I visited a builder of small assembly machines. They need a closed linear stage with its own servo motor, to carry fixtures from a loading place to a press-in station. They would take 500 a year.

**Motion.** The stage lies level. It moves 70 kg through 500 mm at 500 mm/s, with the load's centre up to 100 mm off the carriage's middle in plan and 50 mm above the load face. At the station it pushes along its travel with 1,080 N for a moment, on the centre line and up to 50 mm above the load face. It must repeat within 0.03 mm, need no homing run, and last 8,000 km. If the drive fails at full speed, the ends must catch the load before hard parts meet.

**What it fits.**
- Bed: two rows of seven M6 threads, 122 mm apart at 100 mm pitch, bolted from above. Two 6 mm dowels stand 500 mm apart in line with one row, centred on its length.
- Load plate: 200 mm long, with its underside 69 mm above the bed. It has four M6 screws at 70 mm along by 118 mm across, and two 6 mm dowels 118 mm apart across its middle.
- Cabinet: 200 V AC drives for 200 W servo motors.

**Room.** 1,000 mm long with the motor, and 155 mm wide. Motor leads may rise above the load face behind the plate's path. One person lifts the stage in, so 14 kg at most.

**Surroundings.** Dust and dry chips fall on it all day. There is no coolant, and the hall is at 15 to 35 °C.

**Our side.** We are a machining and grinding shop. Our moulding press only makes parts under 20 g, and one fitter builds each stage by hand.

# The design

**One motor for both the push and the speed**

The brief fixes the motor at 200 W. A common one of that size gives 0.64 N m rated and 1.91 N m peak at 3,000 rpm. It has to give both 500 mm/s and 1,080 N.

A toothed belt on a pulley of 60 mm per turn gives 1.91 × 2π × 0.9 / 0.06 = 180 N. It would need a six-to-one reducer, and backlash there eats into the 0.03 mm. A ball screw needs no reducer. With a 5 mm lead it would have to turn at 6,000 rpm; with 20 mm the push halves to 540 N. A 10 mm lead gives 3,000 × 10 / 60 = 500 mm/s and 1.91 × 2π × 0.9 / 0.01 = 1,080 N. Both land on the target, without margin, and friction comes off the push. So I take a 200 W motor that peaks at 3.5 times its rated torque: 2.24 × 2π × 0.9 / 0.01 = 1,267 N.

I take a 12 mm screw. Its longest free length, from the nut to the thrust bearings with the carriage at the front, is 598 mm. With a 10 mm root and both ends taken as pinned, it whirls near 3,400 rpm and buckles near 2.8 kN. The real ends are stiffer.

The motor sits in line. Beside a 140 mm body, a 60 mm motor would break the 155 mm width. A jaw coupling rated at 7 N m joins the shafts. Thrust goes into a matched pair of 8 × 22 × 7 angular contact bearings at the motor end. The far end's 606 bearing floats in its bore, so the screw can grow.

**Two rows of balls under a 69 mm load face**

The bolt heads need recesses that reach in to 53.5 mm from the middle. Inside them the seal needs a seat, which leaves a channel 84 mm wide. Two bought size-15 rails with 34 mm blocks would fill 68 mm of it and leave 16 mm for a 24 mm nut. So I build the guide into the walls: a hardened raceway in each, and one steel slide between them with the nut inside it.

The stack is then a floor with its top at 8 mm, the slide from 9 to 45 mm, a table bridge to 53 mm, the seal above that, a cover to 66 mm and load pads at 69 mm.

The rows are 80 mm apart, with 24 loaded 4 mm balls each over 100 mm. The worst working case puts the 70 kg 100 mm off lengthwise (69 N m) while the stage pushes 50 mm above the pads. That is 88 mm above the screw, so 95 N m more. Over 48 balls whose squared distances sum to 39,900 mm², the end ball carries 164,000 × 48 / 39,900 + 14 = 211 N, or about 300 N along its 45° contact, before preload. I estimate the static limit near 1.5 kN, still to be tested.

The base is a 6063 extrusion, since its section is constant and 690 mm long. It weighs nearly 5 kg; in steel it would be 14 kg, the whole allowance. Aluminium cannot carry the balls, so the raceways are 100Cr6, hardened and staked in. Their arches are ground afterwards, both in one setting, because pressing and staking would disturb a finished track. The slide is 16MnCr5, 100 mm long, carburised at the tracks and ground.

The end blocks, motor bracket and cover are milled from 6061, and the table from 7075-T6; all are far too big for our moulding press. The small parts that turn the balls or rub on the seal are moulded acetal; the largest, a saddle, fits in 98 × 18 × 7.4 mm, 18 g even if solid.

**Closing a slot that the carriage must pass through**

Bellows that fold to a sixth would stack 100 mm at each end. Even with the carriage cut from 168 to 120 mm, the stage would reach about 1,040 mm. A steel band stays flat, so I use one 100 mm wide and 0.15 mm thick. It laps the channel by 8 mm a side and is held down by magnetic strips.

The band passes through the carriage. Two saddles lift it 10.3 mm over the table bridge, which it clears by 0.9 mm, and a sprung presser at each end lays it down again. Each presser has two springs of about 6.4 N. At a 55 mm bend radius the band sees 193,000 × 0.15 / 110 = 263 MPa, against 965 MPa at yield for full-hard 301, though its fatigue is still to be tested; that grade is also magnetic. Nitrile wipers clean the raceways.

**Catching a runaway**

Between the band clamps lie 692 mm. Less the 168 mm cover, that is 524 mm: 500 of stroke, 2 mm free at each end, and 10 mm at each end for buffers. Two polyurethane buffers per end meet the slide itself, so the load's blow bypasses the screw's nut. The load and carriage bring 72.5 × 0.5² / 2 = 9 J, the rotating parts add 2 J, and the motor may still be pushing with 1,267 N, which adds 11 J on the way. I estimate 8.9 mm of squeeze and 5.3 kN. The buffers push level with the upper two M5 screws of the end block, so these take nearly all of it: 5,300 / (2 × 14.2) = 187 MPa.

With the rotating parts counted as 15 kg, the load's own share is (5,300 − 1,267) × 70 / 88 = 3.2 kN. It acts 83.5 mm above the buffers. With the load also 100 mm off lengthwise, it tips the slide with about 340 N m, which puts about 600 N on the end ball's contact. Off sideways instead, it also turns the slide in yaw with 320 N m; only half the balls then push back, and the end ball sees about 800 N. The tipping also twists each side of the table's bridge, 70 mm below the load's centre, with (3,200 × 0.07 + 69) / 2 = 147 N m. That is about 126 MPa of shear in the full section of 60 × 8 mm. Where the saddles' screw holes and a grease bore cut it, 35 mm are left whole between them, and these alone would see 147,000 / (0.285 × 35 × 8²) = 230 MPa. 6061 yields in shear near 160 MPa, so the table is milled from 7075-T6, which costs more but bears about 270 MPa.

**Leads, assembly and grease**

Nothing electric rides on the carriage. Two short leads rise from the motor, for power and for the absolute encoder. An M4 earth screw is sunk in the base's flank. Side slots take M3 nuts for sensors, if a machine wants them.

The fitter fills the slide with its 108 balls on the bench; a wire along each track keeps them in while it is out of the base. He adds the screw and nut and feeds the slide into the base. The rear block with its bearings goes on, then the lock nut and the screw's coupling hub, whose set screw and clamp screw are reached through plugged holes from below. The front block follows, then the table, and the band is clamped at the front only. After the cover is on and one full stroke has been run, he clamps the band's rear end where it lies, unstretched. The bracket and motor come last, so a motor can be changed without opening the guide. A grease nipple on each flank feeds the balls and the nut.

**Against the brief**

- Stroke 500 mm: met, with 2 mm over at each end.
- Speed 500 mm/s: the motor gives it at its rated 3,000 rpm. That is 12 % under the whirl estimate, not the usual 20 %, so the ends' real stiffness has to be worked out before the test.
- Push 1,080 N: the motor's peak gives 1,267 N at the nut with 90 % screw efficiency. That leaves 187 N for the friction of the wipers, guide and band; to be tested. The cabinet's drives must be able to feed that peak, which the builder has still to confirm.
- 70 kg, 100 mm off centre: to be tested; the end ball's 300 N, or 800 N at a stop, stands against about 1.5 kN, but preload and the tracks' crowned ends are still to be reckoned in.
- Repeatability 0.03 mm: to be tested, also warm. The screw grows up to 6.9 µm per kelvin, so 5 K above the bed's warmth exceed it; that heating has to be worked out.
- No homing run: met by the absolute encoder, as long as its battery at the drive keeps the count of turns.
- Life 8,000 km: at a constant 361 N and a load factor of 1.2, the thrust bearings (4.4 kN) give (4,400 / 433)³ × 10 = 10,500 km and the nut (6.3 kN) about 30,000 km. The bearings allow a mean of 395 N, to be checked against the builder's cycle. Guide, band and wipers are to be tested.
- End stops: 8.9 of 10 mm by estimate, with the motor pushing at its peak; to be tested, together with the table's bridge, which by my sum is only 15 % short of yielding at the saddles' screw holes. That leaves out the holes' notches, fatigue from the push, and softer buffers at 35 °C, which must be worked out before release.
- Length: 888.5 mm to the encoder connector, met. Width: 140 mm, met.
- Load face at 69 mm, with the plate's four screws: met, and the cabinet's interface too if its drives can feed the motor's peak. The plate's dowels aren't: both table holes are round, with no room for error in their pitch, so one must become a slot across the stage. The bed's threads and plain dowels fit. Over the 500 mm between the dowels, the base outgrows a steel bed by 500 × 11.5 × 10⁻⁶ = 5.8 µm per kelvin, which would jam two round holes. So only the hole toward the motor is round, and the front one is a slot 8 mm long, along the stage. The rear block's hump tops out at 61 mm, under the load plate.
- Mass: estimated at 11 to 12 kg against 14; to be weighed.
- Dust and chips: to be tested. The cover runs 1 mm above the base and has small side windows, so fine dust can get under it where the band is lifted. Felt round its edge, lids on the windows and fillers for the bolt recesses, which pass under that edge, must still be drawn.
- 500 a year, one fitter to a stage: not shown; his hours are still to be worked out.

Two weak spots come from my own choices. Across the 97 mm between the raceway seats, the aluminium outgrows the steel by 97 × 11.5 × 10⁻⁶ = 1.1 µm per kelvin, so over the hall's 20 K the fit changes by 22 µm, more than a light preload spans. This stays open until the balls are graded for 35 °C, and friction and life worked out at 15 °C. And the short motor has no brake, so this stage may only work level.

design.py (build123d, millimetres) builds the pieces and their assembly, and ends with product, the parts list, where each made piece names the folder of its shop programs. Its other words: bodies: what moves as one, the first standing still; joins: how the copies of a body hold; joints: a tree, each at 0 in the pose drawn; flexible: thin and springy; stops: copies that meet at the end of a range; couples: gears, screws, belts and cables; cables: drawn only; order: each copy with the way it comes from, and how far; show: about six seconds of the product at work; stands: false if it is held, hung or bolted down; mounted: what a wall, door or bench holds; set: formed after fitting; bends: pressed aside as the other moves; carries: the load of its use; yearly: how many are made in a year; spec: the ratings, loads, sizes and flows of such a product; drives: what moves each axis; tools: tool points with their payload; unit: two parts of one bought reducer or screw. Part 1 of 2:

FILE: design.py
"""Wide, band-sealed ball screw stage with an embedded guide: 140 x 69, stroke 500, lead 10, 200 W servo."""

import functools
import math

from build123d import *


# x runs from the front face to the motor, y from the middle, z from the mounting face.
PX, NX, PY, NY, PZ, NZ = (1, 0, 0), (-1, 0, 0), (0, 1, 0), (0, -1, 0), (0, 0, 1), (0, 0, -1)
SIDES = (-1, 1)
LOW = (Align.CENTER, Align.CENTER, Align.MIN)
ALONG = (Align.MIN, Align.CENTER, Align.MIN)

# Standards
PITCH = {3: 0.5, 4: 0.7, 5: 0.8, 6: 1}  # ISO coarse threads
CLEAR = {3: 3.4, 4: 4.5, 5: 5.5, 6: 6.6}  # ISO 273 clearance holes
HEAD = {3: (5.5, 2.5), 4: (7, 3), 5: (8.5, 4)}  # ISO 4762 head diameter and key
COUNTERBORE = {4: 8, 5: 9.5}
SUNK_HEAD = 6.72  # ISO 10642 M3
POINT = 140  # drill point, degrees
LEAD_IN = 0.5  # chamfer on bores, spigots and dowel holes
DOWEL_D, DOWEL_L, DOWEL_DEEP = 5, 12, 7  # ISO 2338 m6, driven into H7 holes; both holes are blind and keep it
DOWEL_SLOT = 7  # of a pair, one dowel locates in a hole and the other only clocks, in a slot that points at the first
DRAFT, MOULD_R = 1, 0.6  # of the mouldings: degrees, and the radius in their inside corners

# Body
WIDTH, HEIGHT, BODY_H = 140, 69, 44
FRONT_L, BASE_L, REAR_L, BRACKET_L = 36, 690, 60, 30
BASE_X = FRONT_L
REAR_X = BASE_X + BASE_L
BRACKET_X = REAR_X + REAR_L
MOTOR_X = BRACKET_X + BRACKET_L
TOP_R, FOOT_R = 4, 1.5  # long edges
BLOCK_LIFT = 0.5  # the end blocks stand clear of the mounting face
AXIS_Z = 31  # screw and motor

# Travel
STROKE, OVERRUN, LEAD = 500, 2, 10  # the overrun is free; the buffers' own travel comes after it
MID_X = BASE_X + BASE_L / 2
CARRIAGE_X = MID_X + 210

# Band and clamps
BAND_W = 100
BAND_T = 0.15
STEP_W, STEP_DEEP = 101, 0.4  # the band's seat
BAND_Z = BODY_H - STEP_DEEP
BAND_R, BAND_ANGLE, CREST_L = 55, 25, 60  # its way over the table
BAND_RISE = 2 * BAND_R * (1 - math.cos(math.radians(BAND_ANGLE)))
BAND_RAMP = 2 * BAND_R * math.sin(math.radians(BAND_ANGLE))
CLAMP_T, FRONT_CLAMP_L, REAR_CLAMP_L, CLAMP_R = 2, 34, 10, 1.5
STROKE_X = (FRONT_CLAMP_L + REAR_X) / 2  # the stroke is centred between the clamps
TRAVEL = [STROKE_X - CARRIAGE_X + s * (STROKE / 2 + OVERRUN) for s in SIDES]
CLAMP_SCREW_Y, FRONT_CLAMP_SCREW_X, REAR_CLAMP_SCREW_X, CLAMP_TAP = 40, 7.5, 5, 7.5
BAND_FROM, BAND_TO, BAND_HOLE = 1, REAR_X + REAR_CLAMP_L - 0.5, 4
MAGNET_Y, MAGNET_W, MAGNET_T, MAGNET_PLAY = 46, 5, 1.5, 0.1

# Base
CHANNEL_W, FLOOR_Z = 84, 8
HOLLOW_Y, HOLLOW_FROM, HOLLOW_TO = 51, 27, 39  # under the lips
RELIEF_W, RELIEF_DEEP = 80, 1  # between the feet
SLOT_Z, SLOT_MOUTH = 20, 3.2  # for the sensors
SLOT_LIP, SLOT_DEEP, SLOT_H = 1.5, 4, 6.2  # takes M3 square nuts DIN 562
NUT_POCKET_L = 7.5  # where those nuts go in
MOUNT_Y, MOUNT_PITCH, MOUNT_COUNT = 61, 100, 7  # M6 bolts from above
RECESS_W, RECESS_Z = 15, 33
MOUNT_XS = [BASE_L / 2 + (k - (MOUNT_COUNT - 1) / 2) * MOUNT_PITCH for k in range(MOUNT_COUNT)]
LOCATE_D, LOCATE_DEEP, LOCATE_SLOT = 6, 9, 8  # H7 holes for the user's dowels, and the slot over the bed's front one
FOOT_DOWELS = [(BASE_L / 2 + s * 2.5 * MOUNT_PITCH, -MOUNT_Y) for s in SIDES]
EARTH_X, EARTH_Y, EARTH_Z, EARTH_TAP = BASE_L - 28, WIDTH / 2 - 5.5, 9, 9  # M4 earth point, sunk in the far flank and left bare
LUG_W, LUG_L, WASHER_T = 10, 12, 0.5  # its pocket takes a ring lug
END_Y, END_ZS, END_GRIP, END_SCREW_L, END_TAP = 60, (8, 36), 30, 40, 12
END_SCREWS = [(s * END_Y, z) for s in SIDES for z in END_ZS]
END_DOWELS = [(s * END_Y, sum(END_ZS) / 2) for s in SIDES]  # at both ends; the tracks are ground true to these holes and to the feet

# Guide
# Both raceways are staked in first, and their arches are then ground in the base in one setting, to one span within 0.004.
BALL_D, ROW_Y, ROW_Z, ROW_BALLS = 4, 40, 18, 24  # the balls are picked by grade to that span, for a light preload
GUIDE_GAP = 1  # between slide and raceway
ARCH_R, CONTACT_ANGLE = 0.52 * BALL_D, 45  # gothic arch: two arcs a groove, which the ball touches at this angle
ARCH_Y, ARCH_Z = ((ARCH_R - BALL_D / 2) * f(math.radians(CONTACT_ANGLE)) for f in (math.cos, math.sin))  # an arc's centre lies this far behind the ball's
APEX_W, APEX_DEEP = 1.5, 3.2  # relief between the arcs: the wheel's run-out, and the retainer's room
CROWN, CROWN_L, ENTRY, ENTRY_L = 0.02, 7, 0.35, 1.5  # the slide's tracks open toward each end, so that a ball takes its load gradually
RACE_ENTRY, RACE_ENTRY_L = 0.6, 4  # the raceways' ends lead the balls and the wipers' lips in
RACE_W, RACE_H, RACE_PRESS, RACE_L = 8, 12, 0.04, BASE_L - 2  # a raceway grows in hardening, and must stay inside the base's ends
RACE_BEVEL, STAKE_L, STAKE_T = 1.5, 1.2, 1.3  # two ribs of the wall are staked over the raceway's bevels
SEAT_Y = ROW_Y + GUIDE_GAP / 2 + RACE_W
TURN_R, RETURN_D = 4.25, 4.5
TURN_Y, RETURN_Y = ROW_Y - TURN_R, ROW_Y - 2 * TURN_R
CAP_T, CAP_H, CAP_IN, CAP_OUT = 8.5, 17, 8, TURN_R - GUIDE_GAP / 2  # from the middle of the turn
CAP_SCREW_Y, CAP_SCREW_Z, CAP_TAP = -4.8, 5.5, 7
PIN_Z, PIN_HOLE, PIN_PRESS, PIN_L, PEG_L = 5.3, 2, 0.1, 2.5, 4.5  # the return guide's pins are pressed into the slide, and its pegs into the cap
CAP_CORE_D, CAP_CORE_DEEP = 3, 3.5
CAP_BACK_CORE_X, CAP_BACK_CORE_W, CAP_BACK_CORE_L, CAP_BACK_CORE_DEEP = -5.8, 1.8, 5, 2.6
SCOOP_FROM, SCOOP_PLAY = 3.2, 0.25  # lifts the balls out of the raceway
GUIDE_R, GUIDE_L, GUIDE_SEAT_L, GUIDE_PLAY = TURN_R - RETURN_D / 2, 13, 14.3, 0.1  # the seat has room for the stub of the guide's gate
WIRE_D, WIRE_Y, WIRE_R, WIRE_LEG, WIRE_GRIP = 0.8, 2.5, 1.6, 7, 0.5  # ball retainer; its legs are bent so many degrees further, and clip lightly over the caps, where the wipers grip them
WIPER_T, WIPER_GAP_W, WIPER_GAP_Z = 1, 44, 14.5
WIPER_PRESS = 0.3  # its lips are cut this much into the raceways

# Slide
SLIDE_L, SLIDE_W, SLIDE_FROM, SLIDE_TO = 100, 2 * ROW_Y - GUIDE_GAP, 9, 45
NOTCH_W, NOTCH_L, NOTCH_R, TUNNEL_Z = 43, 15, 1, 15  # room for the nut's flange, and the relief below
NUT_BORE_L, PASSAGE_D = 40, 24.5  # the nut's H7 pilot is ground with the tracks; the passage behind it is the wheel's run-out
NUT_X = NOTCH_L - SLIDE_L / 2
TABLE_SCREWS = [(a * 22, b * 22) for a in SIDES for b in SIDES]
TABLE_DOWELS = [(0, s * 22) for s in SIDES]
TABLE_TAP, TABLE_SINK, TABLE_DOWEL_IN, TABLE_DOWEL_DEEP = 9, 5.2, 4.5, 5
GREASE_D, PLUG_L, PLUG_TAP = 2.5, 4, 5
ORING_D, ORING_CORD, ORING_SEAT_D, ORING_SEAT = 4, 1, 6.3, 0.8

# Table and cover
COVER_L, COVER_W, COVER_FROM, COVER_TO, COVER_R, COVER_CORNER = 168, 139, 45, 66, 1, 1.2
COVER_TOP, COVER_WALL, ROOM_L, ROOM_R = 3, 2, 143, 6.5
RAMP_W, RAMP_TO, RAMP_R = BAND_W + 4, 47.5, 3.5  # room for the rising band inside the pressers
PAD_L, PAD_W, PAD_Y, PAD_R, PAD_PLAY = 90, 14, 59, 1.5, 0.2
LOAD_PITCH, LOAD_TAP = 70, 12  # M6
COVER_SCREWS = [(a * 55, b * PAD_Y) for a in SIDES for b in SIDES]
COVER_TAP = 7
BAR_L, BAR_IN, BAR_OUT, BAR_TO = 120, PAD_Y - PAD_W / 2, 67, COVER_TO - COVER_TOP
BRIDGE_TO, BRIDGE_R = 53, 3
PORT_Z, WINDOW_TO = 49, 53
GREASE_X, GREASE_WINDOW = -16, 12
FLAG_X, FLAG_PITCH, FLAG_WINDOW, FLAG_TAP = 17, 10, 17, 8
FLAG_XS = [FLAG_X + s * FLAG_PITCH / 2 for s in SIDES]
NIPPLE_AF, NIPPLE_H, NIPPLE_L, NIPPLE_TAP = 5, 2, 4, 6  # M4, funnel type
SADDLE_W, SADDLE_L, SADDLE_FROM, SADDLE_BACK, FIN_T, FIN_PITCH, FINS = 98, 18, 46.5, 2.5, 2, 12, 9
SADDLE_SCREW_Y, SADDLE_SCREW_Z, SADDLE_TAP = 42, 50, 7.5
PRESSER_X, PRESSER_W, PRESSER_L, PRESSER_H, PRESSER_R = 78, 7, 98, 9, 2.5
PRESSER_FLOOR, PRESSER_CORE, PRESSER_PLAY, PRESSER_SLOT_TO = 2.25, 4, 0.2, 55
GATE_ROOM_W, GATE_ROOM_L, GATE_ROOM_R = PRESSER_W + 1.6, 12, 3.5  # the slot widens round the stub of the presser's gate, whichever way that faces
EAR_Y, EAR_T, EAR_HOLE, EAR_TAP = 54, 2, 4.5, 8  # a presser's two ears ride on shoulder screws, which keep it in the cover
EAR_SPAN = 2 * EAR_Y + PRESSER_W
KEEPER_D, KEEPER_L, KEEPER_THREAD, KEEPER_HEAD_D, KEEPER_HEAD_H = 4, 6, 7, 7, 3  # those screws, M3
SPRING_Y, SPRING_D, SPRING_WIRE, SPRING_COILS, SPRING_FITTED, SPRING_FREE, SPRING_HOLE = 32, 4, 0.5, 8, 12, 16, 4.6
SPRING_Z = BAND_Z + BAND_T + PRESSER_FLOOR

# Ball screw and its bearings
SCREW_D, JOURNAL_D, SEAT_D, TAIL_D, TAIL_SHOULDER_D = 12, 8, 6, 6, 8.5
NUT_D, NUT_L, FLANGE_D, FLANGE_T, FLANGE_FLATS, NUT_PCD, NUT_ANGLE, NUT_TAP = 24, 50, 40, 10, 30, 32, 30, 8  # the long nut, with 2.8 turns of balls
NUT_PLAY = 0.02  # its body is g6
NUT_SCREWS = [(a * NUT_PCD / 2 * math.cos(math.radians(NUT_ANGLE)), b * NUT_PCD / 2 * math.sin(math.radians(NUT_ANGLE))) for a in SIDES for b in SIDES]
THRUST_D, THRUST_B = 22, 7  # 708, a matched pair
FAR_D, FAR_B, FAR_BORE_L, FAR_PRESS = 17, 6, 13, 0.005  # 606 on a k5 journal
FAR_X = BASE_X - 2 - FAR_B
CLIP_GROOVE_D, CLIP_GROOVE_W, CLIP_T, TAIL_END = 5.7, 0.8, 0.7, 2.5  # DIN 471
SHOULDER_L, SHOULDER_D = 5, 18.5  # of the rear block, for the outer rings
THRUST_X = REAR_X + SHOULDER_L
SPACER_D, SPACER_L, SPACER_PLAY, SPACER_EDGE = 11.5, 6, 0.05, 0.3
LOCKNUT_X, LOCKNUT_L, LOCKNUT_AF, LOCKNUT_D = THRUST_X + 2 * THRUST_B + SPACER_L, 6.5, 14, 17
LID_D, LID_T, LID_SPIGOT, LID_BORE, LID_PCD, LID_GAP, LID_PLAY, LID_TAP = 36, 3, 2.4, 12.5, 29, 0.4, 0.05, 8  # bearing cap; the gap keeps it on the rings
LID_SCREWS = [(a * LID_PCD / 2 / math.sqrt(2), b * LID_PCD / 2 / math.sqrt(2)) for a in SIDES for b in SIDES]
CHAMBER_D, CHAMBER_FROM = 38, SHOULDER_L + 2 * THRUST_B + LID_SPIGOT - LID_GAP
GRUB_X = LOCKNUT_X + LOCKNUT_L / 2 - REAR_X
COUPLING_D, COUPLING_L, HUB_L, HUB_SCREW_R, HUB_SCREW_Z, HUB_SEAT, HUB_EDGE = 30, 40, 13, 11, 5, 3, 0.3

# End stops
# The two buffers of an end stop the rated load from top speed, with the motor still pushing, before the cover reaches its clamp.
POST_M, POST_L, POST_AF, POST_STUD, POST_TAP, POST_SEAT_D = 5, 15, 8, 8, 9.5, 10
BUFFER_D, BUFFER_L, BUFFER_PLATE, BUFFER_STUD = 15, 30, 2, 6
BUFFERS = [(s * 30.5, 35.5) for s in SIDES]
POST_XS = [CARRIAGE_X + end + s * (SLIDE_L / 2 + BUFFER_L + POST_L) for s, end in zip(SIDES, TRAVEL)]
FRONT_SINK, REAR_SINK = BASE_X - POST_XS[0], POST_XS[1] - REAR_X

# Rear block and bracket
CROWN_X, CROWN_Z, HUMP_R, FLANK_R, HUMP_EDGE_R = 54, 61, 90, 80, 3
CLAMP_ROOM_L, CLAMP_ROOM_R = REAR_CLAMP_L + 0.5, 1.5
ACCESS_X, ACCESS_D = 38, 8.5  # sight hole over the coupling
BUNG_D, BUNG_T, BUNG_Z = 10, 1, 57.5  # head and seat of the plug that shuts it
BUNG_L, BUNG_RIB = 5, 0.4
COUPLING_X = REAR_X + ACCESS_X - HUB_SCREW_Z
COUPLING_TURN = 180  # its clamp screw points straight down
DRIVER_HOLES = [(ACCESS_X, -HUB_SCREW_R), (GRUB_X, 0)]  # from below, in line with that screw and with the lock nut's set screw; plugged like the sight hole
DRIVER_SEAT, DRIVER_DEEP = 1.5, 21
BRACKET_R = 3
BRACKET_BORE, BRACKET_SPIGOT, BRACKET_PLAY, BRACKET_GRIP, BRACKET_TAP = 34, 3, 0.04, 22, 9.5
BRACKET_SCREWS = [(a * 22, b * 10) for a in SIDES for b in SIDES]
BRACKET_DOWEL_Z = -24.5

# Servo motor: 60 flange, pilot 50, four holes on 70, shaft 14 x 30 with a 5 key
MOTOR_W, MOTOR_L, MOTOR_FLANGE_T, MOTOR_FLAT, MOTOR_END_T = 60, 64, 6, 39, 7
MOTOR_BEVEL, MOTOR_END_BEVEL = 2, 19
PILOT_D, PILOT_L, PILOT_DEEP, MOTOR_PCD, MOTOR_TAP = 50, 3, 3.5, 70, 12
SHAFT_D, SHAFT_L, SHAFT_IN, KEY_W, KEY_L, KEY_OUT = 14, 30, 20, 5, 20, 2
MOTOR_SCREWS = [(a * MOTOR_PCD / 2 / math.sqrt(2), b * MOTOR_PCD / 2 / math.sqrt(2)) for a in SIDES for b in SIDES]
LEAD_D, LEAD_Z, LEAD_BEND = 5, 39, 6  # from the motor's axis and flange face
POWER_BOX_X, POWER_BOX_L, POWER_BOX_W, POWER_BOX_TO, POWER_LEAD_X, POWER_PLUG_Z = 21, 32, 26, 48, -1, 89
ENCODER_BOX_X, ENCODER_BOX_L, ENCODER_BOX_W, ENCODER_Y, ENCODER_LEAD_X, ENCODER_PLUG_Z = 59, 10, 14, -18, 48, 66
GLAND_D, GLAND_L = 14, 3
CORE_D, CORE_FREE, POLE_PITCH = 1.5, 5, 4.2  # the power lead's cores, between its sheath and its plug


def facing(way, *points):
    """Places on a face that looks along way: holes go in against it, and screw heads stand on it."""
    return [Location(Plane(origin=p, z_dir=way)) for p in points]


def on_axis(x, way=PX, turn=0):
    """A place on the screw's axis, its z along way and its x turned up from y."""
    return Location(Plane(origin=(x, 0, AXIS_Z), x_dir=(0, math.cos(math.radians(turn)), math.sin(math.radians(turn))), z_dir=way))


def half_turn(side):
    return 0, 0, 90 - 90 * side


def rounded(corners):
    """A sketch through corners (u, v) or (u, v, radius)."""
    with BuildSketch() as outline:
        Polygon(*[c[:2] for c in corners], align=None)
        for u, v, radius in (c for c in corners if len(c) == 3):
            fillet(outline.vertices().sort_by_distance((u, v, 0))[0], radius)
    return outline.sketch


def mirrored(half):
    """The whole outline from the corners of its half at positive u."""
    return [*half, *[(-c[0], *c[1:]) for c in reversed(half)]]


@functools.cache
def turned(*outline):
    """A solid of revolution about z through the points (diameter, z)."""
    with BuildPart() as solid:
        with BuildSketch(Plane.XZ):
            Polygon(*[(d / 2, z) for d, z in outline], align=None)
        revolve(axis=Axis.Z)
    return solid.part


def point_length(d):
    return d / 2 / math.tan(math.radians(POINT / 2))


def core_depth(m, depth):
    return depth + 3 * PITCH[m]


def drilled(d, depth):
    return turned((0, 0), (d, 0), (d, -depth), (0, -depth - point_length(d)))


def tapped(m, depth):
    core, deep = m - PITCH[m], core_depth(m, depth)
    return turned((0, 0), (m, 0), (m, -depth), (core, -depth), (core, -deep), (0, -deep - point_length(core)))


def reamed(d, depth):
    core, deep = d - 0.2, depth + 1
    return turned((0, 0), (d + 2 * LEAD_IN, 0), (d, -LEAD_IN), (d, -depth), (core, -depth), (core, -deep), (0, -deep - point_length(core)))


def bored(d, depth, edge=LEAD_IN):
    return turned((0, 0), (d + 2 * edge, 0), (d, -edge), (d, -depth), (0, -depth))


def slotted(width, length, depth):
    """A slot along y, with its lead-in."""
    with BuildPart() as slot:
        with BuildSketch():
            SlotOverall(length + 2 * LEAD_IN, width + 2 * LEAD_IN, rotation=90)
        extrude(amount=-LEAD_IN, taper=45)
        with BuildSketch():
            SlotOverall(length, width, rotation=90)
        extrude(amount=-depth)
    return slot.part


def dowel_pair(way, points, depth):
    """The hole and the slot that go over two dowels which stand apart along y, as one cutter."""
    with BuildPart() as cutter:
        with Locations(*facing(way, points[0])):
            add(reamed(DOWEL_D, depth))
        with Locations(Plane(origin=points[1], x_dir=Vector(PY).cross(Vector(way)), z_dir=way)):
            add(slotted(DOWEL_D, DOWEL_SLOT, depth))
    return cutter.part


def body_outline(top=BODY_H, top_r=TOP_R):
    return mirrored([(WIDTH / 2, BLOCK_LIFT, FOOT_R), (WIDTH / 2, top, top_r) if top_r else (WIDTH / 2, top)])


def base_outline(stock=0, lean=0):
    """The extrusion's section (y, z); stock is left on the feet and in the raceways' seats, and the ribs beside these lean in once they are staked."""
    side, wall, root = WIDTH / 2, CHANNEL_W / 2, WIDTH / 2 - SLOT_DEEP
    lip, groove, magnet = side - SLOT_LIP, MAGNET_W / 2 + MAGNET_PLAY, BAND_Z - MAGNET_T - MAGNET_PLAY
    back, seat = RACE_H / 2 + STAKE_T, RACE_H / 2 - stock
    rib = [(wall, back), (wall - STAKE_L, back - lean), (wall - STAKE_L, seat - lean), *([(wall, seat)] if lean else []), (SEAT_Y - stock, seat)]
    return mirrored([
        (RELIEF_W / 2 - RELIEF_DEEP, RELIEF_DEEP), (RELIEF_W / 2 + stock, -stock), (side, -stock, FOOT_R),
        (side, SLOT_Z - SLOT_MOUTH / 2), (lip, SLOT_Z - SLOT_MOUTH / 2), (lip, SLOT_Z - SLOT_H / 2, 0.4), (root, SLOT_Z - SLOT_H / 2, 0.4),
        (root, SLOT_Z + SLOT_H / 2, 0.4), (lip, SLOT_Z + SLOT_H / 2, 0.4), (lip, SLOT_Z + SLOT_MOUTH / 2), (side, SLOT_Z + SLOT_MOUTH / 2),
        (side, BODY_H, TOP_R), (STEP_W / 2, BODY_H), (STEP_W / 2, BAND_Z),
        (MAGNET_Y + groove, BAND_Z), (MAGNET_Y + groove, magnet), (MAGNET_Y - groove, magnet), (MAGNET_Y - groove, BAND_Z),
        (wall, BAND_Z, 0.5), (wall, HOLLOW_TO, 1), (HOLLOW_Y, HOLLOW_TO, 3), (HOLLOW_Y, HOLLOW_FROM, 3), (wall, HOLLOW_FROM, 1),
        *[(y, ROW_Z + z) for y, z in rib], *[(y, ROW_Z - z) for y, z in reversed(rib)], (wall, FLOOR_Z, 1.5),
    ])


def make_base(staked=True):
    with BuildPart() as base:
        with BuildSketch(Plane.YZ):
            add(rounded(base_outline(lean=STAKE_L if staked else 0)))
        extrude(amount=BASE_L, dir=PX)
        with BuildSketch(Plane.XY.offset(RECESS_Z)):  # recesses for the mounting bolts' heads
            with Locations(*[(x, s * (MOUNT_Y + RECESS_W / 2)) for x in MOUNT_XS for s in SIDES]):
                SlotCenterToCenter(RECESS_W, RECESS_W, rotation=90)
        extrude(amount=BODY_H - RECESS_Z, mode=Mode.SUBTRACT)
        with Locations(*[(x, s * MOUNT_Y, RECESS_Z) for x in MOUNT_XS for s in SIDES]):
            Hole(CLEAR[6] / 2)
        with Locations(*facing(NZ, (*FOOT_DOWELS[1], 0))):
            add(reamed(LOCATE_D, LOCATE_DEEP), mode=Mode.SUBTRACT)
        with Locations(Plane(origin=(*FOOT_DOWELS[0], 0), x_dir=PY, z_dir=NZ)):  # along the stage, so that the base can grow on the bed
            add(slotted(LOCATE_D, LOCATE_SLOT, LOCATE_DEEP), mode=Mode.SUBTRACT)
        with BuildSketch(Plane.XZ.offset(-EARTH_Y)):
            with Locations((EARTH_X + LUG_L / 2, EARTH_Z)):
                SlotCenterToCenter(LUG_L, LUG_W)
        extrude(amount=WIDTH / 2 - EARTH_Y, dir=PY, mode=Mode.SUBTRACT)
        with Locations(*facing(PY, (EARTH_X, EARTH_Y, EARTH_Z))):
            add(tapped(4, EARTH_TAP), mode=Mode.SUBTRACT)
        for way, x in ((NX, 0), (PX, BASE_L)):
            with Locations(*facing(way, *[(x, y, z) for y, z in END_SCREWS])):
                add(tapped(5, END_TAP), mode=Mode.SUBTRACT)
            with Locations(*facing(way, *[(x, y, z) for y, z in END_DOWELS])):
                add(reamed(DOWEL_D, DOWEL_L / 2), mode=Mode.SUBTRACT)
    return base.part


def flank_profile(length, *reliefs):
    """(radius, x) of a track's flank from end to end; reliefs are (how much it has opened, how far from the end), outermost first."""
    half = [(ARCH_R + opened, length / 2 - inward) for opened, inward in reliefs]
    return [*[(r, -x) for r, x in half], *reversed(half)]


SLIDE_FLANK = flank_profile(SLIDE_L, (ENTRY, 0), (CROWN, ENTRY_L), (0, CROWN_L))
RACE_FLANK = flank_profile(RACE_L, (RACE_ENTRY, 0), (0, RACE_ENTRY_L))


def ball_groove(flank):
    """The gothic arch with its relief, along x about the balls' centres; it is cut into what lies at +y."""
    start, end = flank[0][1], flank[-1][1]
    with BuildPart() as groove:
        with BuildSketch(Plane.XY.shift_origin((0, -ARCH_Y, 0)).offset(-ARCH_Z)):
            Polygon((end, 0), *[(x, r) for r, x in reversed(flank)], (start, 0), align=None)
        revolve(axis=Axis((0, -ARCH_Y, -ARCH_Z), PX), revolution_arc=90)
        split(bisect_by=Plane.XY)
        mirror(about=Plane.XY)
        Box(end - start, APEX_DEEP, APEX_W, align=(Align.CENTER, Align.MIN, Align.CENTER))
    return groove.part


def make_raceway():
    """About the middle of its row of balls; the back, at +y, goes into the wall. Its arch is ground once it is staked in."""
    with BuildPart() as raceway:
        with BuildSketch(Plane.YZ) as section:
            with Locations((GUIDE_GAP / 2 + RACE_W / 2, 0)):
                Rectangle(RACE_W, RACE_H + RACE_PRESS)
            chamfer(section.vertices().group_by(Axis.X)[-1], LEAD_IN)
            chamfer(section.vertices().group_by(Axis.X)[0], RACE_BEVEL + RACE_PRESS / 2)
        extrude(amount=RACE_L / 2, both=True)
        with Locations(*[(s * RACE_L / 2, GUIDE_GAP / 2, 0) for s in SIDES]):  # the ends of its face are bevelled
            Box(LEAD_IN * math.sqrt(2), LEAD_IN * math.sqrt(2), RACE_H, rotation=(0, 0, 45), mode=Mode.SUBTRACT)
        add(ball_groove(RACE_FLANK), mode=Mode.SUBTRACT)
    return raceway.part


def joint_face(way, x, sink):
    """The features that both end blocks have where they meet the base, as one cutter."""
    with BuildPart() as cutter:
        with BuildSketch(Plane.YZ.offset(x)):
            with Locations(*[(s * WIDTH / 2, SLOT_Z) for s in SIDES]):
                RectangleRounded(2 * SLOT_DEEP, SLOT_H, 1.5)
        extrude(amount=-way[0] * NUT_POCKET_L)
        with Locations(*facing(way, *[(x - way[0] * sink, y, z) for y, z in BUFFERS])):  # seats of the buffers' posts
            Cylinder(POST_SEAT_D / 2, sink, align=LOW)
            add(tapped(POST_M, POST_TAP))
        add(dowel_pair(way, [(x, y, z) for y, z in END_DOWELS], DOWEL_DEEP))
    return cutter.part


def make_front_block():
    with BuildPart() as block:
        with BuildSketch(Plane.YZ):
            add(rounded(body_outline()))
        extrude(amount=FRONT_L, dir=PX)
        with Locations((0, 0, BAND_Z)):
            Box(FRONT_L, STEP_W, STEP_DEEP, align=ALONG, mode=Mode.SUBTRACT)
        add(joint_face(PX, FRONT_L, FRONT_SINK), mode=Mode.SUBTRACT)
        with Locations(*facing(PX, (FRONT_L, 0, AXIS_Z))):  # H7: the far bearing floats here
            add(bored(FAR_D, FAR_BORE_L), mode=Mode.SUBTRACT)
        with Locations(*facing(NX, *[(0, y, z) for y, z in END_SCREWS])):
            CounterBoreHole(CLEAR[5] / 2, COUNTERBORE[5] / 2, FRONT_L - END_GRIP)
        with Locations(*[(FRONT_CLAMP_SCREW_X, s * CLAMP_SCREW_Y, BAND_Z) for s in SIDES]):
            add(tapped(3, CLAMP_TAP), mode=Mode.SUBTRACT)
    return block.part


def hump():
    """Rises from the band's level to the crown, and widens to the body's sides on the way."""
    with BuildPart() as solid:
        with BuildSketch(Plane.XZ):
            with Locations((CROWN_X, CROWN_Z - HUMP_R)):
                Circle(HUMP_R)
                Rectangle(REAR_L - CROWN_X, HUMP_R, align=Align.MIN)
        extrude(amount=WIDTH, both=True)
        with BuildSketch(Plane.XY.offset(AXIS_Z)):
            with BuildLine():
                start = WIDTH / 2 - FLANK_R + math.sqrt(FLANK_R**2 - CROWN_X**2)
                Polyline((CROWN_X, -WIDTH / 2), (REAR_L, -WIDTH / 2), (REAR_L, WIDTH / 2), (CROWN_X, WIDTH / 2))
                RadiusArc((CROWN_X, WIDTH / 2), (0, start), -FLANK_R)
                Line((0, start), (0, -start))
                RadiusArc((0, -start), (CROWN_X, -WIDTH / 2), -FLANK_R)
            make_face()
        extrude(amount=CROWN_Z, dir=PZ, mode=Mode.INTERSECT)
        fillet([e for e in solid.edges() if e.bounding_box().size.X > 1 and e.bounding_box().min.Z > AXIS_Z + 1], HUMP_EDGE_R)
    return solid.part


def make_rear_block():
    with BuildPart() as block:
        with BuildSketch(Plane.YZ):
            add(rounded(body_outline()))
        extrude(amount=REAR_L, dir=PX)
        add(hump())
        with BuildSketch(Plane.XY.offset(BAND_Z)):  # seat of the band and its clamp
            RectangleRounded(2 * CLAMP_ROOM_L, STEP_W, CLAMP_ROOM_R)
        extrude(amount=CROWN_Z - BAND_Z, mode=Mode.SUBTRACT)
        add(joint_face(NX, 0, REAR_SINK), mode=Mode.SUBTRACT)
        with Locations(*facing(PX, (REAR_L, 0, AXIS_Z))):  # H7: takes the bracket's spigot
            add(bored(CHAMBER_D, REAR_L - CHAMBER_FROM), mode=Mode.SUBTRACT)
            Hole(SHOULDER_D / 2)
        with Locations(*facing(PX, (CHAMBER_FROM, 0, AXIS_Z))):  # H7: seat of the bearing pair
            add(bored(THRUST_D, CHAMBER_FROM - SHOULDER_L), mode=Mode.SUBTRACT)
        with Locations(*facing(PX, *[(CHAMBER_FROM, y, AXIS_Z + z) for y, z in LID_SCREWS])):
            add(tapped(3, LID_TAP), mode=Mode.SUBTRACT)
        with Locations(*facing(PX, *[(REAR_L, y, z) for y, z in END_SCREWS])):
            CounterBoreHole(CLEAR[5] / 2, COUNTERBORE[5] / 2, REAR_L - END_GRIP)
        with Locations(*facing(PX, *[(REAR_L, y, AXIS_Z + z) for y, z in BRACKET_SCREWS])):
            add(tapped(4, BRACKET_TAP), mode=Mode.SUBTRACT)
        with Locations(*facing(PX, (REAR_L, 0, AXIS_Z + BRACKET_DOWEL_Z))):
            add(reamed(DOWEL_D, DOWEL_L / 2), mode=Mode.SUBTRACT)
        with Locations(*[(REAR_CLAMP_SCREW_X, s * CLAMP_SCREW_Y, BAND_Z) for s in SIDES]):
            add(tapped(3, CLAMP_TAP), mode=Mode.SUBTRACT)
        with Locations((ACCESS_X, 0, CROWN_Z)):
            CounterBoreHole(ACCESS_D / 2, BUNG_D / 2, CROWN_Z - BUNG_Z, CROWN_Z - AXIS_Z)
        with Locations(*facing(NZ, *[(x, y, BLOCK_LIFT) for x, y in DRIVER_HOLES])):
            CounterBoreHole(ACCESS_D / 2, BUNG_D / 2, DRIVER_SEAT, DRIVER_DEEP)
    return block.part


def make_motor_bracket():
    """Along z, from the face that meets the rear block."""
    with BuildPart() as bracket:
        with BuildSketch():
            RectangleRounded(MOTOR_W, MOTOR_W, BRACKET_R)
        extrude(amount=BRACKET_L)
        with BuildSketch():
            Circle((CHAMBER_D - BRACKET_PLAY) / 2)
        extrude(amount=-BRACKET_SPIGOT)
        chamfer(bracket.edges().group_by(Axis.Z)[0], LEAD_IN)
        with Locations((0, 0, BRACKET_L)):  # H7: the motor's pilot
            add(bored(PILOT_D, PILOT_DEEP), mode=Mode.SUBTRACT)
            Hole(BRACKET_BORE / 2)
        with Locations(*[(x, y, BRACKET_L) for x, y in BRACKET_SCREWS]):
            CounterBoreHole(CLEAR[4] / 2, COUNTERBORE[4] / 2, BRACKET_L - BRACKET_GRIP)
        with Locations(*[(x, y, BRACKET_L) for x, y in MOTOR_SCREWS]):
            add(tapped(5, MOTOR_TAP), mode=Mode.SUBTRACT)
        with Locations(*facing(NZ, (0, BRACKET_DOWEL_Z, 0))):
            add(reamed(DOWEL_D, DOWEL_DEEP), mode=Mode.SUBTRACT)
    return bracket.part


def make_bearing_cap():
    """Along z, from the rim that presses the outer ring."""
    with BuildPart() as cap:
        Cylinder((THRUST_D - LID_PLAY) / 2, LID_SPIGOT, align=LOW)
        chamfer(cap.edges().group_by(Axis.Z)[0], LEAD_IN)
        with Locations((0, 0, LID_SPIGOT)):
            Cylinder(LID_D / 2, LID_T, align=LOW)
        Cylinder(SHOULDER_D / 2, 1, align=LOW, mode=Mode.SUBTRACT)  # clears the inner ring
        Hole(LID_BORE / 2)
        with Locations(*LID_SCREWS):
            Hole(CLEAR[3] / 2)
    return cap.part


def make_spacer():
    with BuildPart() as spacer:
        Cylinder(SPACER_D / 2, SPACER_L, align=LOW)
        Hole((JOURNAL_D + SPACER_PLAY) / 2)
        chamfer(spacer.edges().group_by(Axis.Z)[-1], SPACER_EDGE)  # the end that goes on first
    return spacer.part


CAP_SCREWS = [(s * (TURN_Y + CAP_SCREW_Y), ROW_Z + k * CAP_SCREW_Z) for s in SIDES for k in SIDES]
GUIDE_PINS = [(s * TURN_Y, ROW_Z + k * PIN_Z) for s in SIDES for k in SIDES]


def make_slide():
    with BuildPart() as slide:
        with BuildSketch(Plane.YZ):
            with Locations((0, SLIDE_FROM)):
                Rectangle(SLIDE_W, SLIDE_TO - SLIDE_FROM, align=(Align.CENTER, Align.MIN))
                RectangleRounded(NOTCH_W, 2 * (TUNNEL_Z - SLIDE_FROM), NOTCH_R, mode=Mode.SUBTRACT)
            with Locations(*[(s * RETURN_Y, ROW_Z) for s in SIDES]):
                Circle(RETURN_D / 2, mode=Mode.SUBTRACT)
        extrude(amount=SLIDE_L / 2, both=True)
        with Locations(*[Location((0, s * ROW_Y, ROW_Z), half_turn(-s)) for s in SIDES]):
            add(ball_groove(SLIDE_FLANK), mode=Mode.SUBTRACT)
        with BuildSketch():
            with Locations((-SLIDE_L / 2, 0)):
                RectangleRounded(2 * NOTCH_L, NOTCH_W, NOTCH_R)
        extrude(amount=SLIDE_TO, mode=Mode.SUBTRACT)
        with Locations(*facing(NX, (NUT_X, 0, AXIS_Z))):  # H7: pilot of the ball nut, whose flange seats on this ground face
            add(bored(NUT_D, NUT_BORE_L), mode=Mode.SUBTRACT)
        with Locations(*facing(PX, (SLIDE_L / 2, 0, AXIS_Z))):
            add(drilled(PASSAGE_D, SLIDE_L - NOTCH_L - NUT_BORE_L), mode=Mode.SUBTRACT)
        with Locations(*facing(NX, *[(NUT_X, y, AXIS_Z + z) for y, z in NUT_SCREWS])):
            add(tapped(4, NUT_TAP), mode=Mode.SUBTRACT)
        for way in (NX, PX):
            with Locations(*facing(way, *[(way[0] * SLIDE_L / 2, y, z) for y, z in CAP_SCREWS])):
                add(tapped(3, CAP_TAP), mode=Mode.SUBTRACT)
            with Locations(*facing(way, *[(way[0] * SLIDE_L / 2, y, z) for y, z in GUIDE_PINS])):
                add(drilled(PIN_HOLE, PIN_L + 1), mode=Mode.SUBTRACT)
        with Locations(*[(x, y, SLIDE_TO) for x, y in TABLE_SCREWS]):
            add(tapped(5, TABLE_TAP), mode=Mode.SUBTRACT)
        with Locations(*[(x, y, SLIDE_TO) for x, y in TABLE_DOWELS]):
            add(reamed(DOWEL_D, DOWEL_L - TABLE_DOWEL_IN), mode=Mode.SUBTRACT)
        with Locations(*[(GREASE_X, s * RETURN_Y, SLIDE_TO) for s in SIDES]):  # grease goes down to the returning balls
            add(drilled(GREASE_D, SLIDE_TO - ROW_Z), mode=Mode.SUBTRACT)
        for way in (NY, PY):  # and across to the nut
            with Locations(*facing(way, (GREASE_X, way[1] * SLIDE_W / 2, AXIS_Z))):
                add(drilled(GREASE_D, SLIDE_W / 2), mode=Mode.SUBTRACT)
                add(tapped(3, PLUG_TAP), mode=Mode.SUBTRACT)
    return slide.part


def cap_top_cores():
    """What is hollowed out of the return cap's outer face: three cores, and the bed of the retainer's leg."""
    corner = TURN_R + WIRE_Y - WIRE_R
    with BuildPart() as cores:
        with BuildSketch(Plane.XY.offset(CAP_T)):
            with Locations(*[(0, s * PIN_Z) for s in SIDES]):
                Circle(CAP_CORE_D / 2)
        extrude(amount=-CAP_CORE_DEEP, taper=DRAFT)
        fillet(cores.edges(Select.LAST).group_by(Axis.Z)[0], MOULD_R)
        with BuildSketch(Plane.XY.offset(CAP_T)):
            with Locations((CAP_BACK_CORE_X, 0)):
                SlotOverall(CAP_BACK_CORE_L, CAP_BACK_CORE_W, rotation=90)
        extrude(amount=-CAP_BACK_CORE_DEEP, taper=DRAFT)
        fillet(cores.edges(Select.LAST).group_by(Axis.Z)[0], MOULD_R)
        with Locations((corner, 0, CAP_T)):
            Box(WIRE_LEG - WIRE_R + 0.5, WIRE_D + 0.1, WIRE_D, align=(Align.MAX, Align.CENTER, Align.MAX))
        with BuildSketch(Plane.XZ):
            with Locations((corner, CAP_T - WIRE_D / 2 - WIRE_R)):
                Rectangle(WIRE_R, WIRE_R + WIRE_D / 2, align=Align.MIN)
                Circle(WIRE_R - WIRE_D / 2, mode=Mode.SUBTRACT)
        extrude(amount=BALL_D / 2, both=True)
    return cores.part


def make_return_cap():
    """On the slide's end at z = 0, about the middle of the turn; x points to the raceway."""
    scoop = BALL_D - 2 * SCOOP_PLAY
    with BuildPart() as cap:
        with BuildSketch(Plane.XY.offset(CAP_T)):
            with Locations(((CAP_OUT - CAP_IN) / 2, 0)):
                RectangleRounded(CAP_OUT + CAP_IN, CAP_H, 1.5)
        extrude(amount=-CAP_T, taper=DRAFT)
        with BuildSketch(Plane.XY.offset(CAP_T)):  # the scoop
            with Locations((TURN_R - 0.5, 0)):
                SlotCenterToCenter(1, scoop)
        extrude(amount=SCOOP_FROM - CAP_T, taper=DRAFT)
        with BuildSketch():  # the turn
            SlotCenterToCenter(2 * TURN_R, RETURN_D)
            split(bisect_by=Plane.YZ)
        revolve(axis=Axis.Y, mode=Mode.SUBTRACT)
        Cylinder(GUIDE_R + GUIDE_PLAY, GUIDE_SEAT_L, rotation=(90, 0, 0), mode=Mode.SUBTRACT)  # seat of the guide
        with Locations(*[(0, s * PIN_Z) for s in SIDES]):  # and holes of its pegs
            Cylinder(PIN_HOLE / 2, CAP_T, align=LOW, mode=Mode.SUBTRACT)
        with BuildSketch(Plane.XY.offset(CAP_T)):  # screw holes
            with Locations(*[(CAP_SCREW_Y, s * CAP_SCREW_Z) for s in SIDES]):
                Circle(CLEAR[3] / 2)
        extrude(amount=-CAP_T, taper=-DRAFT, mode=Mode.SUBTRACT)
        add(cap_top_cores(), mode=Mode.SUBTRACT)
    return cap.part


def make_return_guide():
    """The inner wall of the turn; it also holds the cap on the slide until the screws are in."""
    d, edge = PIN_HOLE + PIN_PRESS, 0.3
    with BuildPart() as guide:
        Cylinder(GUIDE_R, GUIDE_L, rotation=(90, 0, 0))
        split(bisect_by=Plane.XY)
        with Locations(*[(0, s * PIN_Z) for s in SIDES]):
            add(turned((0, -PIN_L), (d - 2 * edge, -PIN_L), (d, edge - PIN_L), (d, PEG_L - edge), (d - 2 * edge, PEG_L), (0, PEG_L)))
    return guide.part


WIRE_SPAN = SLIDE_L + 2 * CAP_T - WIRE_D


def make_ball_retainer():
    """Runs along x beside the balls; its legs point to -y and lie in the caps, under the wipers."""
    with BuildPart() as wire:
        with BuildLine() as path:
            FilletPolyline((-WIRE_SPAN / 2, -WIRE_LEG), (-WIRE_SPAN / 2, 0), (WIRE_SPAN / 2, 0), (WIRE_SPAN / 2, -WIRE_LEG), radius=WIRE_R)
        with BuildSketch(Plane(origin=(-WIRE_SPAN / 2, -WIRE_LEG, 0), z_dir=PY)):
            Circle(WIRE_D / 2)
        sweep(path=path.line)
    return wire.part


def wiper_outline(lips):
    """(y, z) of the wiper, whose lips fill the raceways, or of the plate that backs it."""
    side, low, high = SLIDE_W / 2, ROW_Z - CAP_H / 2, ROW_Z + CAP_H / 2
    face, radius, land = GUIDE_GAP / 2 + WIPER_PRESS, BALL_D / 2 + WIPER_PRESS, RACE_H / 2 - RACE_BEVEL
    start, end = math.acos(face / radius), math.asin(APEX_W / 2 / radius)
    reach, middle = radius / math.cos((start - end) / 2), (start + end) / 2
    arch = [(face, radius * math.sin(start)), (reach * math.cos(middle), reach * math.sin(middle), radius - 0.2), (radius * math.cos(end), APEX_W / 2)]
    half = [(side - ROW_Y, RACE_H / 2), (face, land), *arch] if lips else []
    lip = [(ROW_Y + y, ROW_Z + s * z, *r) for s in SIDES for y, z, *r in half[::-s]]
    return mirrored([(side, low, 1), *lip, (side, high, 1), (WIPER_GAP_W / 2, high, 1), (WIPER_GAP_W / 2, WIPER_GAP_Z, 3)])


def wiper(lips):
    with BuildPart() as sheet:
        with BuildSketch():
            add(rounded(wiper_outline(lips)))
            with Locations(*CAP_SCREWS):
                Circle(CLEAR[3] / 2, mode=Mode.SUBTRACT)
        extrude(amount=WIPER_T, dir=PZ)
    return sheet.part


def make_wiper():
    return wiper(lips=True)


def make_wiper_plate():
    return wiper(lips=False)


def table_outline():
    """From above: two bars, and the bridge that passes under the band."""
    return mirrored([(BAR_L / 2, -BAR_OUT, PAD_R), (BAR_L / 2, -BAR_IN, PAD_R), (CREST_L / 2, -BAR_IN, BRIDGE_R), (CREST_L / 2, BAR_IN, BRIDGE_R), (BAR_L / 2, BAR_IN, PAD_R), (BAR_L / 2, BAR_OUT, PAD_R)])


LOAD_HOLES = [(a * LOAD_PITCH / 2, b * PAD_Y) for a in SIDES for b in SIDES]
LOAD_DOWELS = [(0, s * PAD_Y) for s in SIDES]


def make_table():
    with BuildPart() as table:
        with BuildSketch(Plane.XY.offset(SLIDE_TO)):
            add(rounded(table_outline()))
        extrude(amount=BAR_TO - SLIDE_TO, dir=PZ)
        with Locations((0, 0, BRIDGE_TO)):  # the band's way
            Box(BAR_L, 2 * BAR_IN, HEIGHT, align=LOW, mode=Mode.SUBTRACT)
        with BuildSketch(Plane.XY.offset(BAR_TO)):  # load pads
            with Locations(*LOAD_DOWELS):
                RectangleRounded(PAD_L, PAD_W, PAD_R)
        extrude(amount=HEIGHT - BAR_TO)
        chamfer(table.edges().group_by(Axis.Z)[-1], LEAD_IN)  # leads the cover on
        with Locations(*[(x, y, HEIGHT) for x, y in LOAD_HOLES]):
            add(tapped(6, LOAD_TAP), mode=Mode.SUBTRACT)
        with Locations(*[(x, y, HEIGHT) for x, y in LOAD_DOWELS]):
            add(reamed(LOCATE_D, LOCATE_DEEP), mode=Mode.SUBTRACT)
        with Locations(*[(x, y, BAR_TO) for x, y in COVER_SCREWS]):
            add(tapped(3, COVER_TAP), mode=Mode.SUBTRACT)
        with Locations(*[(x, y, BRIDGE_TO) for x, y in TABLE_SCREWS]):
            CounterBoreHole(CLEAR[5] / 2, COUNTERBORE[5] / 2, TABLE_SINK)
        add(dowel_pair(NZ, [(x, y, SLIDE_TO) for x, y in TABLE_DOWELS], TABLE_DOWEL_DEEP), mode=Mode.SUBTRACT)
        with Locations(*facing(NZ, *[(GREASE_X, s * RETURN_Y, SLIDE_TO) for s in SIDES])):  # grease ports with their O-ring seats
            CounterBoreHole(GREASE_D / 2, ORING_SEAT_D / 2, ORING_SEAT, PORT_Z - SLIDE_TO)
        for way in (NY, PY):
            with Locations(*facing(way, (GREASE_X, way[1] * BAR_OUT, PORT_Z))):
                add(tapped(4, NIPPLE_TAP), mode=Mode.SUBTRACT)
                add(drilled(4 - PITCH[4], BAR_OUT - RETURN_Y + GREASE_D / 2), mode=Mode.SUBTRACT)
            with Locations(*facing(way, *[(x, way[1] * BAR_OUT, PORT_Z) for x in FLAG_XS])):
                add(tapped(3, FLAG_TAP), mode=Mode.SUBTRACT)
        for way in (NX, PX):
            with Locations(*facing(way, *[(way[0] * CREST_L / 2, s * SADDLE_SCREW_Y, SADDLE_SCREW_Z) for s in SIDES])):
                add(tapped(3, SADDLE_TAP), mode=Mode.SUBTRACT)
    return table.part


def make_saddle():
    """A back on the table's end at x = 0, and fins on which the band rides."""
    crest, radius = BAND_Z + BAND_RISE, BAND_R - BAND_T / 2
    high = crest - SADDLE_FROM
    with BuildPart() as saddle:
        with BuildSketch(Plane.YZ):
            with Locations((0, SADDLE_FROM + high / 2)):
                Rectangle(SADDLE_W, high)
        extrude(amount=SADDLE_BACK, taper=DRAFT)
        with BuildSketch(Plane.YZ):
            with Locations((0, SADDLE_FROM + high / 2)):
                with GridLocations(FIN_PITCH, 1, FINS, 1):
                    Rectangle(FIN_T, high)
        extrude(amount=SADDLE_L, taper=DRAFT)
        roots = saddle.edges().filter_by_position(Axis.X, SADDLE_BACK - 0.1, SADDLE_BACK + 0.1).filter_by(lambda e: e.bounding_box().size.Z > 1)
        fillet(roots, MOULD_R)
        with Locations((0, 0, crest - radius)):
            Cylinder(radius, 2 * SADDLE_W, rotation=(90, 0, 0), mode=Mode.INTERSECT)
        with Locations(*facing(PX, *[(SADDLE_BACK, s * SADDLE_SCREW_Y, SADDLE_SCREW_Z) for s in SIDES])):
            Hole(CLEAR[3] / 2)
    return saddle.part


def presser_cores():
    """The presser's hollows, the two pockets of its springs, and the holes of its ears."""
    rib = 1.5
    middle = 2 * SPRING_Y - SPRING_HOLE - 2 * rib
    end = PRESSER_L / 2 - SPRING_Y - SPRING_HOLE / 2 - 2 * rib
    with BuildPart() as cores:
        with BuildSketch(Plane.XY.offset(PRESSER_H)):
            with Locations(*[(0, s * (middle + rib) / 4) for s in SIDES]):
                SlotOverall((middle - rib) / 2, PRESSER_CORE, rotation=90)
            with Locations(*[(0, s * (PRESSER_L / 2 - rib - end / 2)) for s in SIDES]):
                SlotOverall(end, PRESSER_CORE, rotation=90)
        extrude(amount=PRESSER_FLOOR - PRESSER_H, taper=DRAFT)
        fillet(cores.edges().group_by(Axis.Z)[0], MOULD_R)
        with BuildSketch(Plane.XY.offset(PRESSER_H)):
            with Locations(*[(0, s * SPRING_Y) for s in SIDES]):
                Circle(SPRING_HOLE / 2)
        extrude(amount=PRESSER_FLOOR - PRESSER_H, taper=DRAFT)
        with BuildSketch(Plane.XY.offset(PRESSER_H)):
            with Locations(*[(0, s * EAR_Y) for s in SIDES]):
                Circle(EAR_HOLE / 2)
        extrude(amount=-EAR_T, taper=DRAFT)
    return cores.part


def make_presser():
    """Its rounded foot lies on the band at z = 0."""
    with BuildPart() as presser:
        with BuildSketch(Plane.XY.offset(PRESSER_H - EAR_T)):
            SlotOverall(PRESSER_L, PRESSER_W, rotation=90)
        extrude(amount=EAR_T - PRESSER_H, taper=DRAFT)
        fillet(presser.edges().group_by(Axis.Z)[0], PRESSER_R)
        with BuildSketch(Plane.XY.offset(PRESSER_H - EAR_T)):  # the back, with its two ears
            SlotOverall(EAR_SPAN, PRESSER_W, rotation=90)
        extrude(amount=EAR_T)
        chamfer(presser.edges().group_by(Axis.Z)[-1], LEAD_IN)
        add(presser_cores(), mode=Mode.SUBTRACT)
    return presser.part


def make_presser_spring():
    with BuildPart() as spring:
        Cylinder(SPRING_D / 2, SPRING_FITTED, align=LOW)
        Hole(SPRING_D / 2 - SPRING_WIRE)
    return spring.part


SPRINGS, KEEPERS = ([(a * PRESSER_X, b * y) for a in SIDES for b in SIDES] for y in (SPRING_Y, EAR_Y))


def make_carriage_cover():
    with BuildPart() as cover:
        with BuildSketch(Plane.XY.offset(COVER_FROM)):
            RectangleRounded(COVER_L, COVER_W, COVER_CORNER)
        extrude(amount=COVER_TO - COVER_FROM)
        fillet(cover.edges().group_by(Axis.Z)[-1], COVER_R)
        with BuildSketch(Plane.XY.offset(COVER_FROM)):
            RectangleRounded(ROOM_L, COVER_W - 2 * COVER_WALL, ROOM_R)
        extrude(amount=BAR_TO - COVER_FROM, mode=Mode.SUBTRACT)
        with Locations(*[Location((s * PRESSER_X, 0, COVER_FROM), (0, 180, 0)) for s in SIDES]):  # the pressers' slots
            add(slotted(PRESSER_W + 2 * PRESSER_PLAY, EAR_SPAN + 2 * PRESSER_PLAY, PRESSER_SLOT_TO - COVER_FROM), mode=Mode.SUBTRACT)
        with BuildSketch(Plane.XY.offset(COVER_FROM)):  # room for the stubs of their gates
            with Locations(*[(s * PRESSER_X, 0) for s in SIDES]):
                RectangleRounded(GATE_ROOM_W, GATE_ROOM_L, GATE_ROOM_R)
        extrude(amount=PRESSER_SLOT_TO - COVER_FROM, mode=Mode.SUBTRACT)
        with Locations(*[(x, y, PRESSER_SLOT_TO) for x, y in SPRINGS]):  # seats of their springs
            Cylinder(SPRING_HOLE / 2, SPRING_Z + SPRING_FITTED - PRESSER_SLOT_TO, align=LOW, mode=Mode.SUBTRACT)
        with Locations(*facing(NZ, *[(x, y, PRESSER_SLOT_TO) for x, y in KEEPERS])):
            add(tapped(3, EAR_TAP), mode=Mode.SUBTRACT)
        with BuildSketch(Plane.XY.offset(COVER_FROM)):
            RectangleRounded(2 * PRESSER_X, RAMP_W, RAMP_R)
        extrude(amount=RAMP_TO - COVER_FROM, mode=Mode.SUBTRACT)
        with BuildSketch(Plane.XY.offset(BAR_TO)):  # the pads stand through
            with Locations(*LOAD_DOWELS):
                RectangleRounded(PAD_L + 2 * PAD_PLAY, PAD_W + 2 * PAD_PLAY, PAD_R + PAD_PLAY)
        extrude(amount=COVER_TOP, mode=Mode.SUBTRACT)
        for x, length in ((GREASE_X, GREASE_WINDOW), (FLAG_X, FLAG_WINDOW)):
            with Locations((x, 0, COVER_FROM)):
                Box(length, COVER_W, WINDOW_TO - COVER_FROM, align=LOW, mode=Mode.SUBTRACT)
        with Locations(*[(x, y, COVER_TO) for x, y in COVER_SCREWS]):
            CounterSinkHole(CLEAR[3] / 2, SUNK_HEAD / 2, counter_sink_angle=90)
    return cover.part


BAND_HOLES = [(x, s * CLAMP_SCREW_Y) for x in (FRONT_CLAMP_SCREW_X, REAR_X + REAR_CLAMP_SCREW_X) for s in SIDES]

BAND_FOOT = CARRIAGE_X - CREST_L / 2 - BAND_RAMP


def make_band():
    """Flat when free; drawn sprung over the saddles, with its underside at z = 0."""
    with BuildPart() as band:
        with BuildSketch(Plane.XZ):
            with BuildLine():
                ends = []
                for z, grow in ((0, BAND_T / 2), (BAND_T, -BAND_T / 2)):
                    edge = Line((BAND_FROM, z), (BAND_FOOT, z))
                    edge = JernArc(edge @ 1, edge % 1, BAND_R + grow, BAND_ANGLE)
                    edge = JernArc(edge @ 1, edge % 1, BAND_R - grow, -BAND_ANGLE)
                    edge = PolarLine(edge @ 1, CREST_L, 0)
                    edge = JernArc(edge @ 1, edge % 1, BAND_R - grow, -BAND_ANGLE)
                    edge = JernArc(edge @ 1, edge % 1, BAND_R + grow, BAND_ANGLE)
                    ends.append(Line(edge @ 1, (BAND_TO, z)) @ 1)
                Line(*ends)
                Line((BAND_FROM, 0), (BAND_FROM, BAND_T))
            make_face()
        extrude(amount=BAND_W / 2, both=True)
        with Locations(*BAND_HOLES):
            Hole(BAND_HOLE / 2)
    return band.part


def clamp(length, screw_x):
    with BuildPart() as plate:
        with BuildSketch():
            RectangleRounded(length, BAND_W, CLAMP_R, align=(Align.MIN, Align.CENTER))
            with Locations(*[(screw_x, s * CLAMP_SCREW_Y) for s in SIDES]):
                Circle(CLEAR[3] / 2, mode=Mode.SUBTRACT)
        extrude(amount=CLAMP_T)
    return plate.part


def make_front_clamp():
    return clamp(FRONT_CLAMP_L, FRONT_CLAMP_SCREW_X)


def make_rear_clamp():
    return clamp(REAR_CLAMP_L, REAR_CLAMP_SCREW_X)


# Bought parts

THREAD_TO = THRUST_X - SPACER_L
TAIL_X = FAR_X - TAIL_END
SEAT_FROM, SEAT_TO = COUPLING_X, COUPLING_X + HUB_L  # the hub stops on the shoulder
LOCK_THREAD_FROM = LOCKNUT_X - 2


def make_ball_screw():
    """Along z, from the stage's front face; its ends are machined to order."""
    # The ball groove is left plain at the outside diameter
    clip = FAR_X - CLIP_GROOVE_W
    with BuildPart() as screw:
        add(turned(
            (0, TAIL_X), (TAIL_D - 1, TAIL_X), (TAIL_D, TAIL_X + LEAD_IN), (TAIL_D, clip), (CLIP_GROOVE_D, clip), (CLIP_GROOVE_D, FAR_X), (TAIL_D + FAR_PRESS, FAR_X),
            (TAIL_D + FAR_PRESS, FAR_X + FAR_B), (TAIL_SHOULDER_D, FAR_X + FAR_B), (TAIL_SHOULDER_D, BASE_X), (SCREW_D - 1, BASE_X), (SCREW_D, BASE_X + LEAD_IN),
            (SCREW_D, THREAD_TO - 0.3), (SCREW_D - 0.6, THREAD_TO), (JOURNAL_D, THREAD_TO), (JOURNAL_D, SEAT_FROM - HUB_EDGE), (JOURNAL_D - 2 * HUB_EDGE, SEAT_FROM),
            (SEAT_D, SEAT_FROM), (SEAT_D, SEAT_TO - LEAD_IN), (SEAT_D - 1, SEAT_TO), (0, SEAT_TO),
        ))
    return screw.part


def make_ball_nut():
    """Along z, from the flange's seat."""
    body, port, d = NUT_L - FLANGE_T, GREASE_X - NUT_X, NUT_D - NUT_PLAY
    with BuildPart() as nut:
        with BuildSketch():
            Circle(FLANGE_D / 2)
            Rectangle(FLANGE_D, FLANGE_FLATS, mode=Mode.INTERSECT)
            with Locations(*NUT_SCREWS):
                Circle(CLEAR[4] / 2, mode=Mode.SUBTRACT)
        extrude(amount=-FLANGE_T)
        groove = [(d, port - 1.5), (d - 2, port - 1.5), (d - 2, port + 1.5), (d, port + 1.5)]
        add(turned((0, 0), (d, 0), *groove, (d, body - LEAD_IN), (d - 1, body), (0, body)))
        Hole(SCREW_D / 2)
        with Locations((0, 0, -FLANGE_T), (0, 0, body)):  # seats of its wipers
            Cylinder(SCREW_D / 2 + 3, 2, mode=Mode.SUBTRACT)
        with Locations((0, 0, port)):  # from the grease groove to the balls
            Cylinder(1, NUT_D, rotation=(0, 90, 0), mode=Mode.SUBTRACT)
    return nut.part


def inner_ring(bore, shoulder, width):
    return turned((bore + 0.6, 0), (shoulder, 0), (shoulder, width), (bore + 0.6, width), (bore, width - 0.3), (bore, 0.3))


def outer_ring(shoulder, rim, outside, width):
    # Balls, cage and seals are drawn as one with this ring
    gap = shoulder + 0.1
    return turned((gap, 0.4), (rim, 0.4), (rim, 0), (outside - 0.6, 0), (outside, 0.3), (outside, width - 0.3), (outside - 0.6, width), (rim, width), (rim, width - 0.4), (gap, width - 0.4))


def make_thrust_inner_ring():
    return inner_ring(JOURNAL_D, 12.2, THRUST_B)


def make_thrust_outer_ring():
    return outer_ring(12.2, 18, THRUST_D, THRUST_B)


def make_far_inner_ring():
    return inner_ring(TAIL_D, 9, FAR_B)


def make_far_outer_ring():
    return outer_ring(9, 14, FAR_D, FAR_B)


def make_circlip():
    inner, lug, back, wide, gap = CLIP_GROOVE_D / 2, 2.7, 1.3, 2.4, 1.5
    with BuildPart() as ring:
        with BuildSketch():
            with Locations((0, 0.2 * back)):
                Circle(inner + 0.8 * back)
            with Locations((0, -0.6 * inner)):
                Rectangle(gap + 2 * wide, inner + lug, align=(Align.CENTER, Align.MAX))
            Circle(inner + lug, mode=Mode.INTERSECT)
            Circle(inner, mode=Mode.SUBTRACT)
            Rectangle(gap, 2 * (inner + lug), align=(Align.CENTER, Align.MAX), mode=Mode.SUBTRACT)
            with Locations(*[(s * (gap + wide) / 2, -inner - 1) for s in SIDES]):
                Circle(0.6, mode=Mode.SUBTRACT)
        extrude(amount=CLIP_T)
    return ring.part


def make_lock_nut():
    """Its set screw comes in from -y."""
    with BuildPart() as nut:
        with BuildSketch():
            Circle(LOCKNUT_D / 2)
            Rectangle(LOCKNUT_AF, LOCKNUT_AF, rotation=45, mode=Mode.INTERSECT)
        extrude(amount=LOCKNUT_L)
        Hole(JOURNAL_D / 2)
        with Locations(*facing(NY, (0, 0, LOCKNUT_L / 2))):
            Cylinder(1.5, LOCKNUT_D, align=LOW, mode=Mode.SUBTRACT)
    return nut.part


def make_set_screw():
    """M3, from its top face down."""
    with BuildPart() as screw:
        add(turned((0, 0), (3, 0), (3, 0.36 - PLUG_L), (2.3, -PLUG_L), (0, -PLUG_L)))
        with BuildSketch():
            RegularPolygon(0.75, 6, major_radius=False)
        extrude(amount=-1.5, mode=Mode.SUBTRACT)
    return screw.part
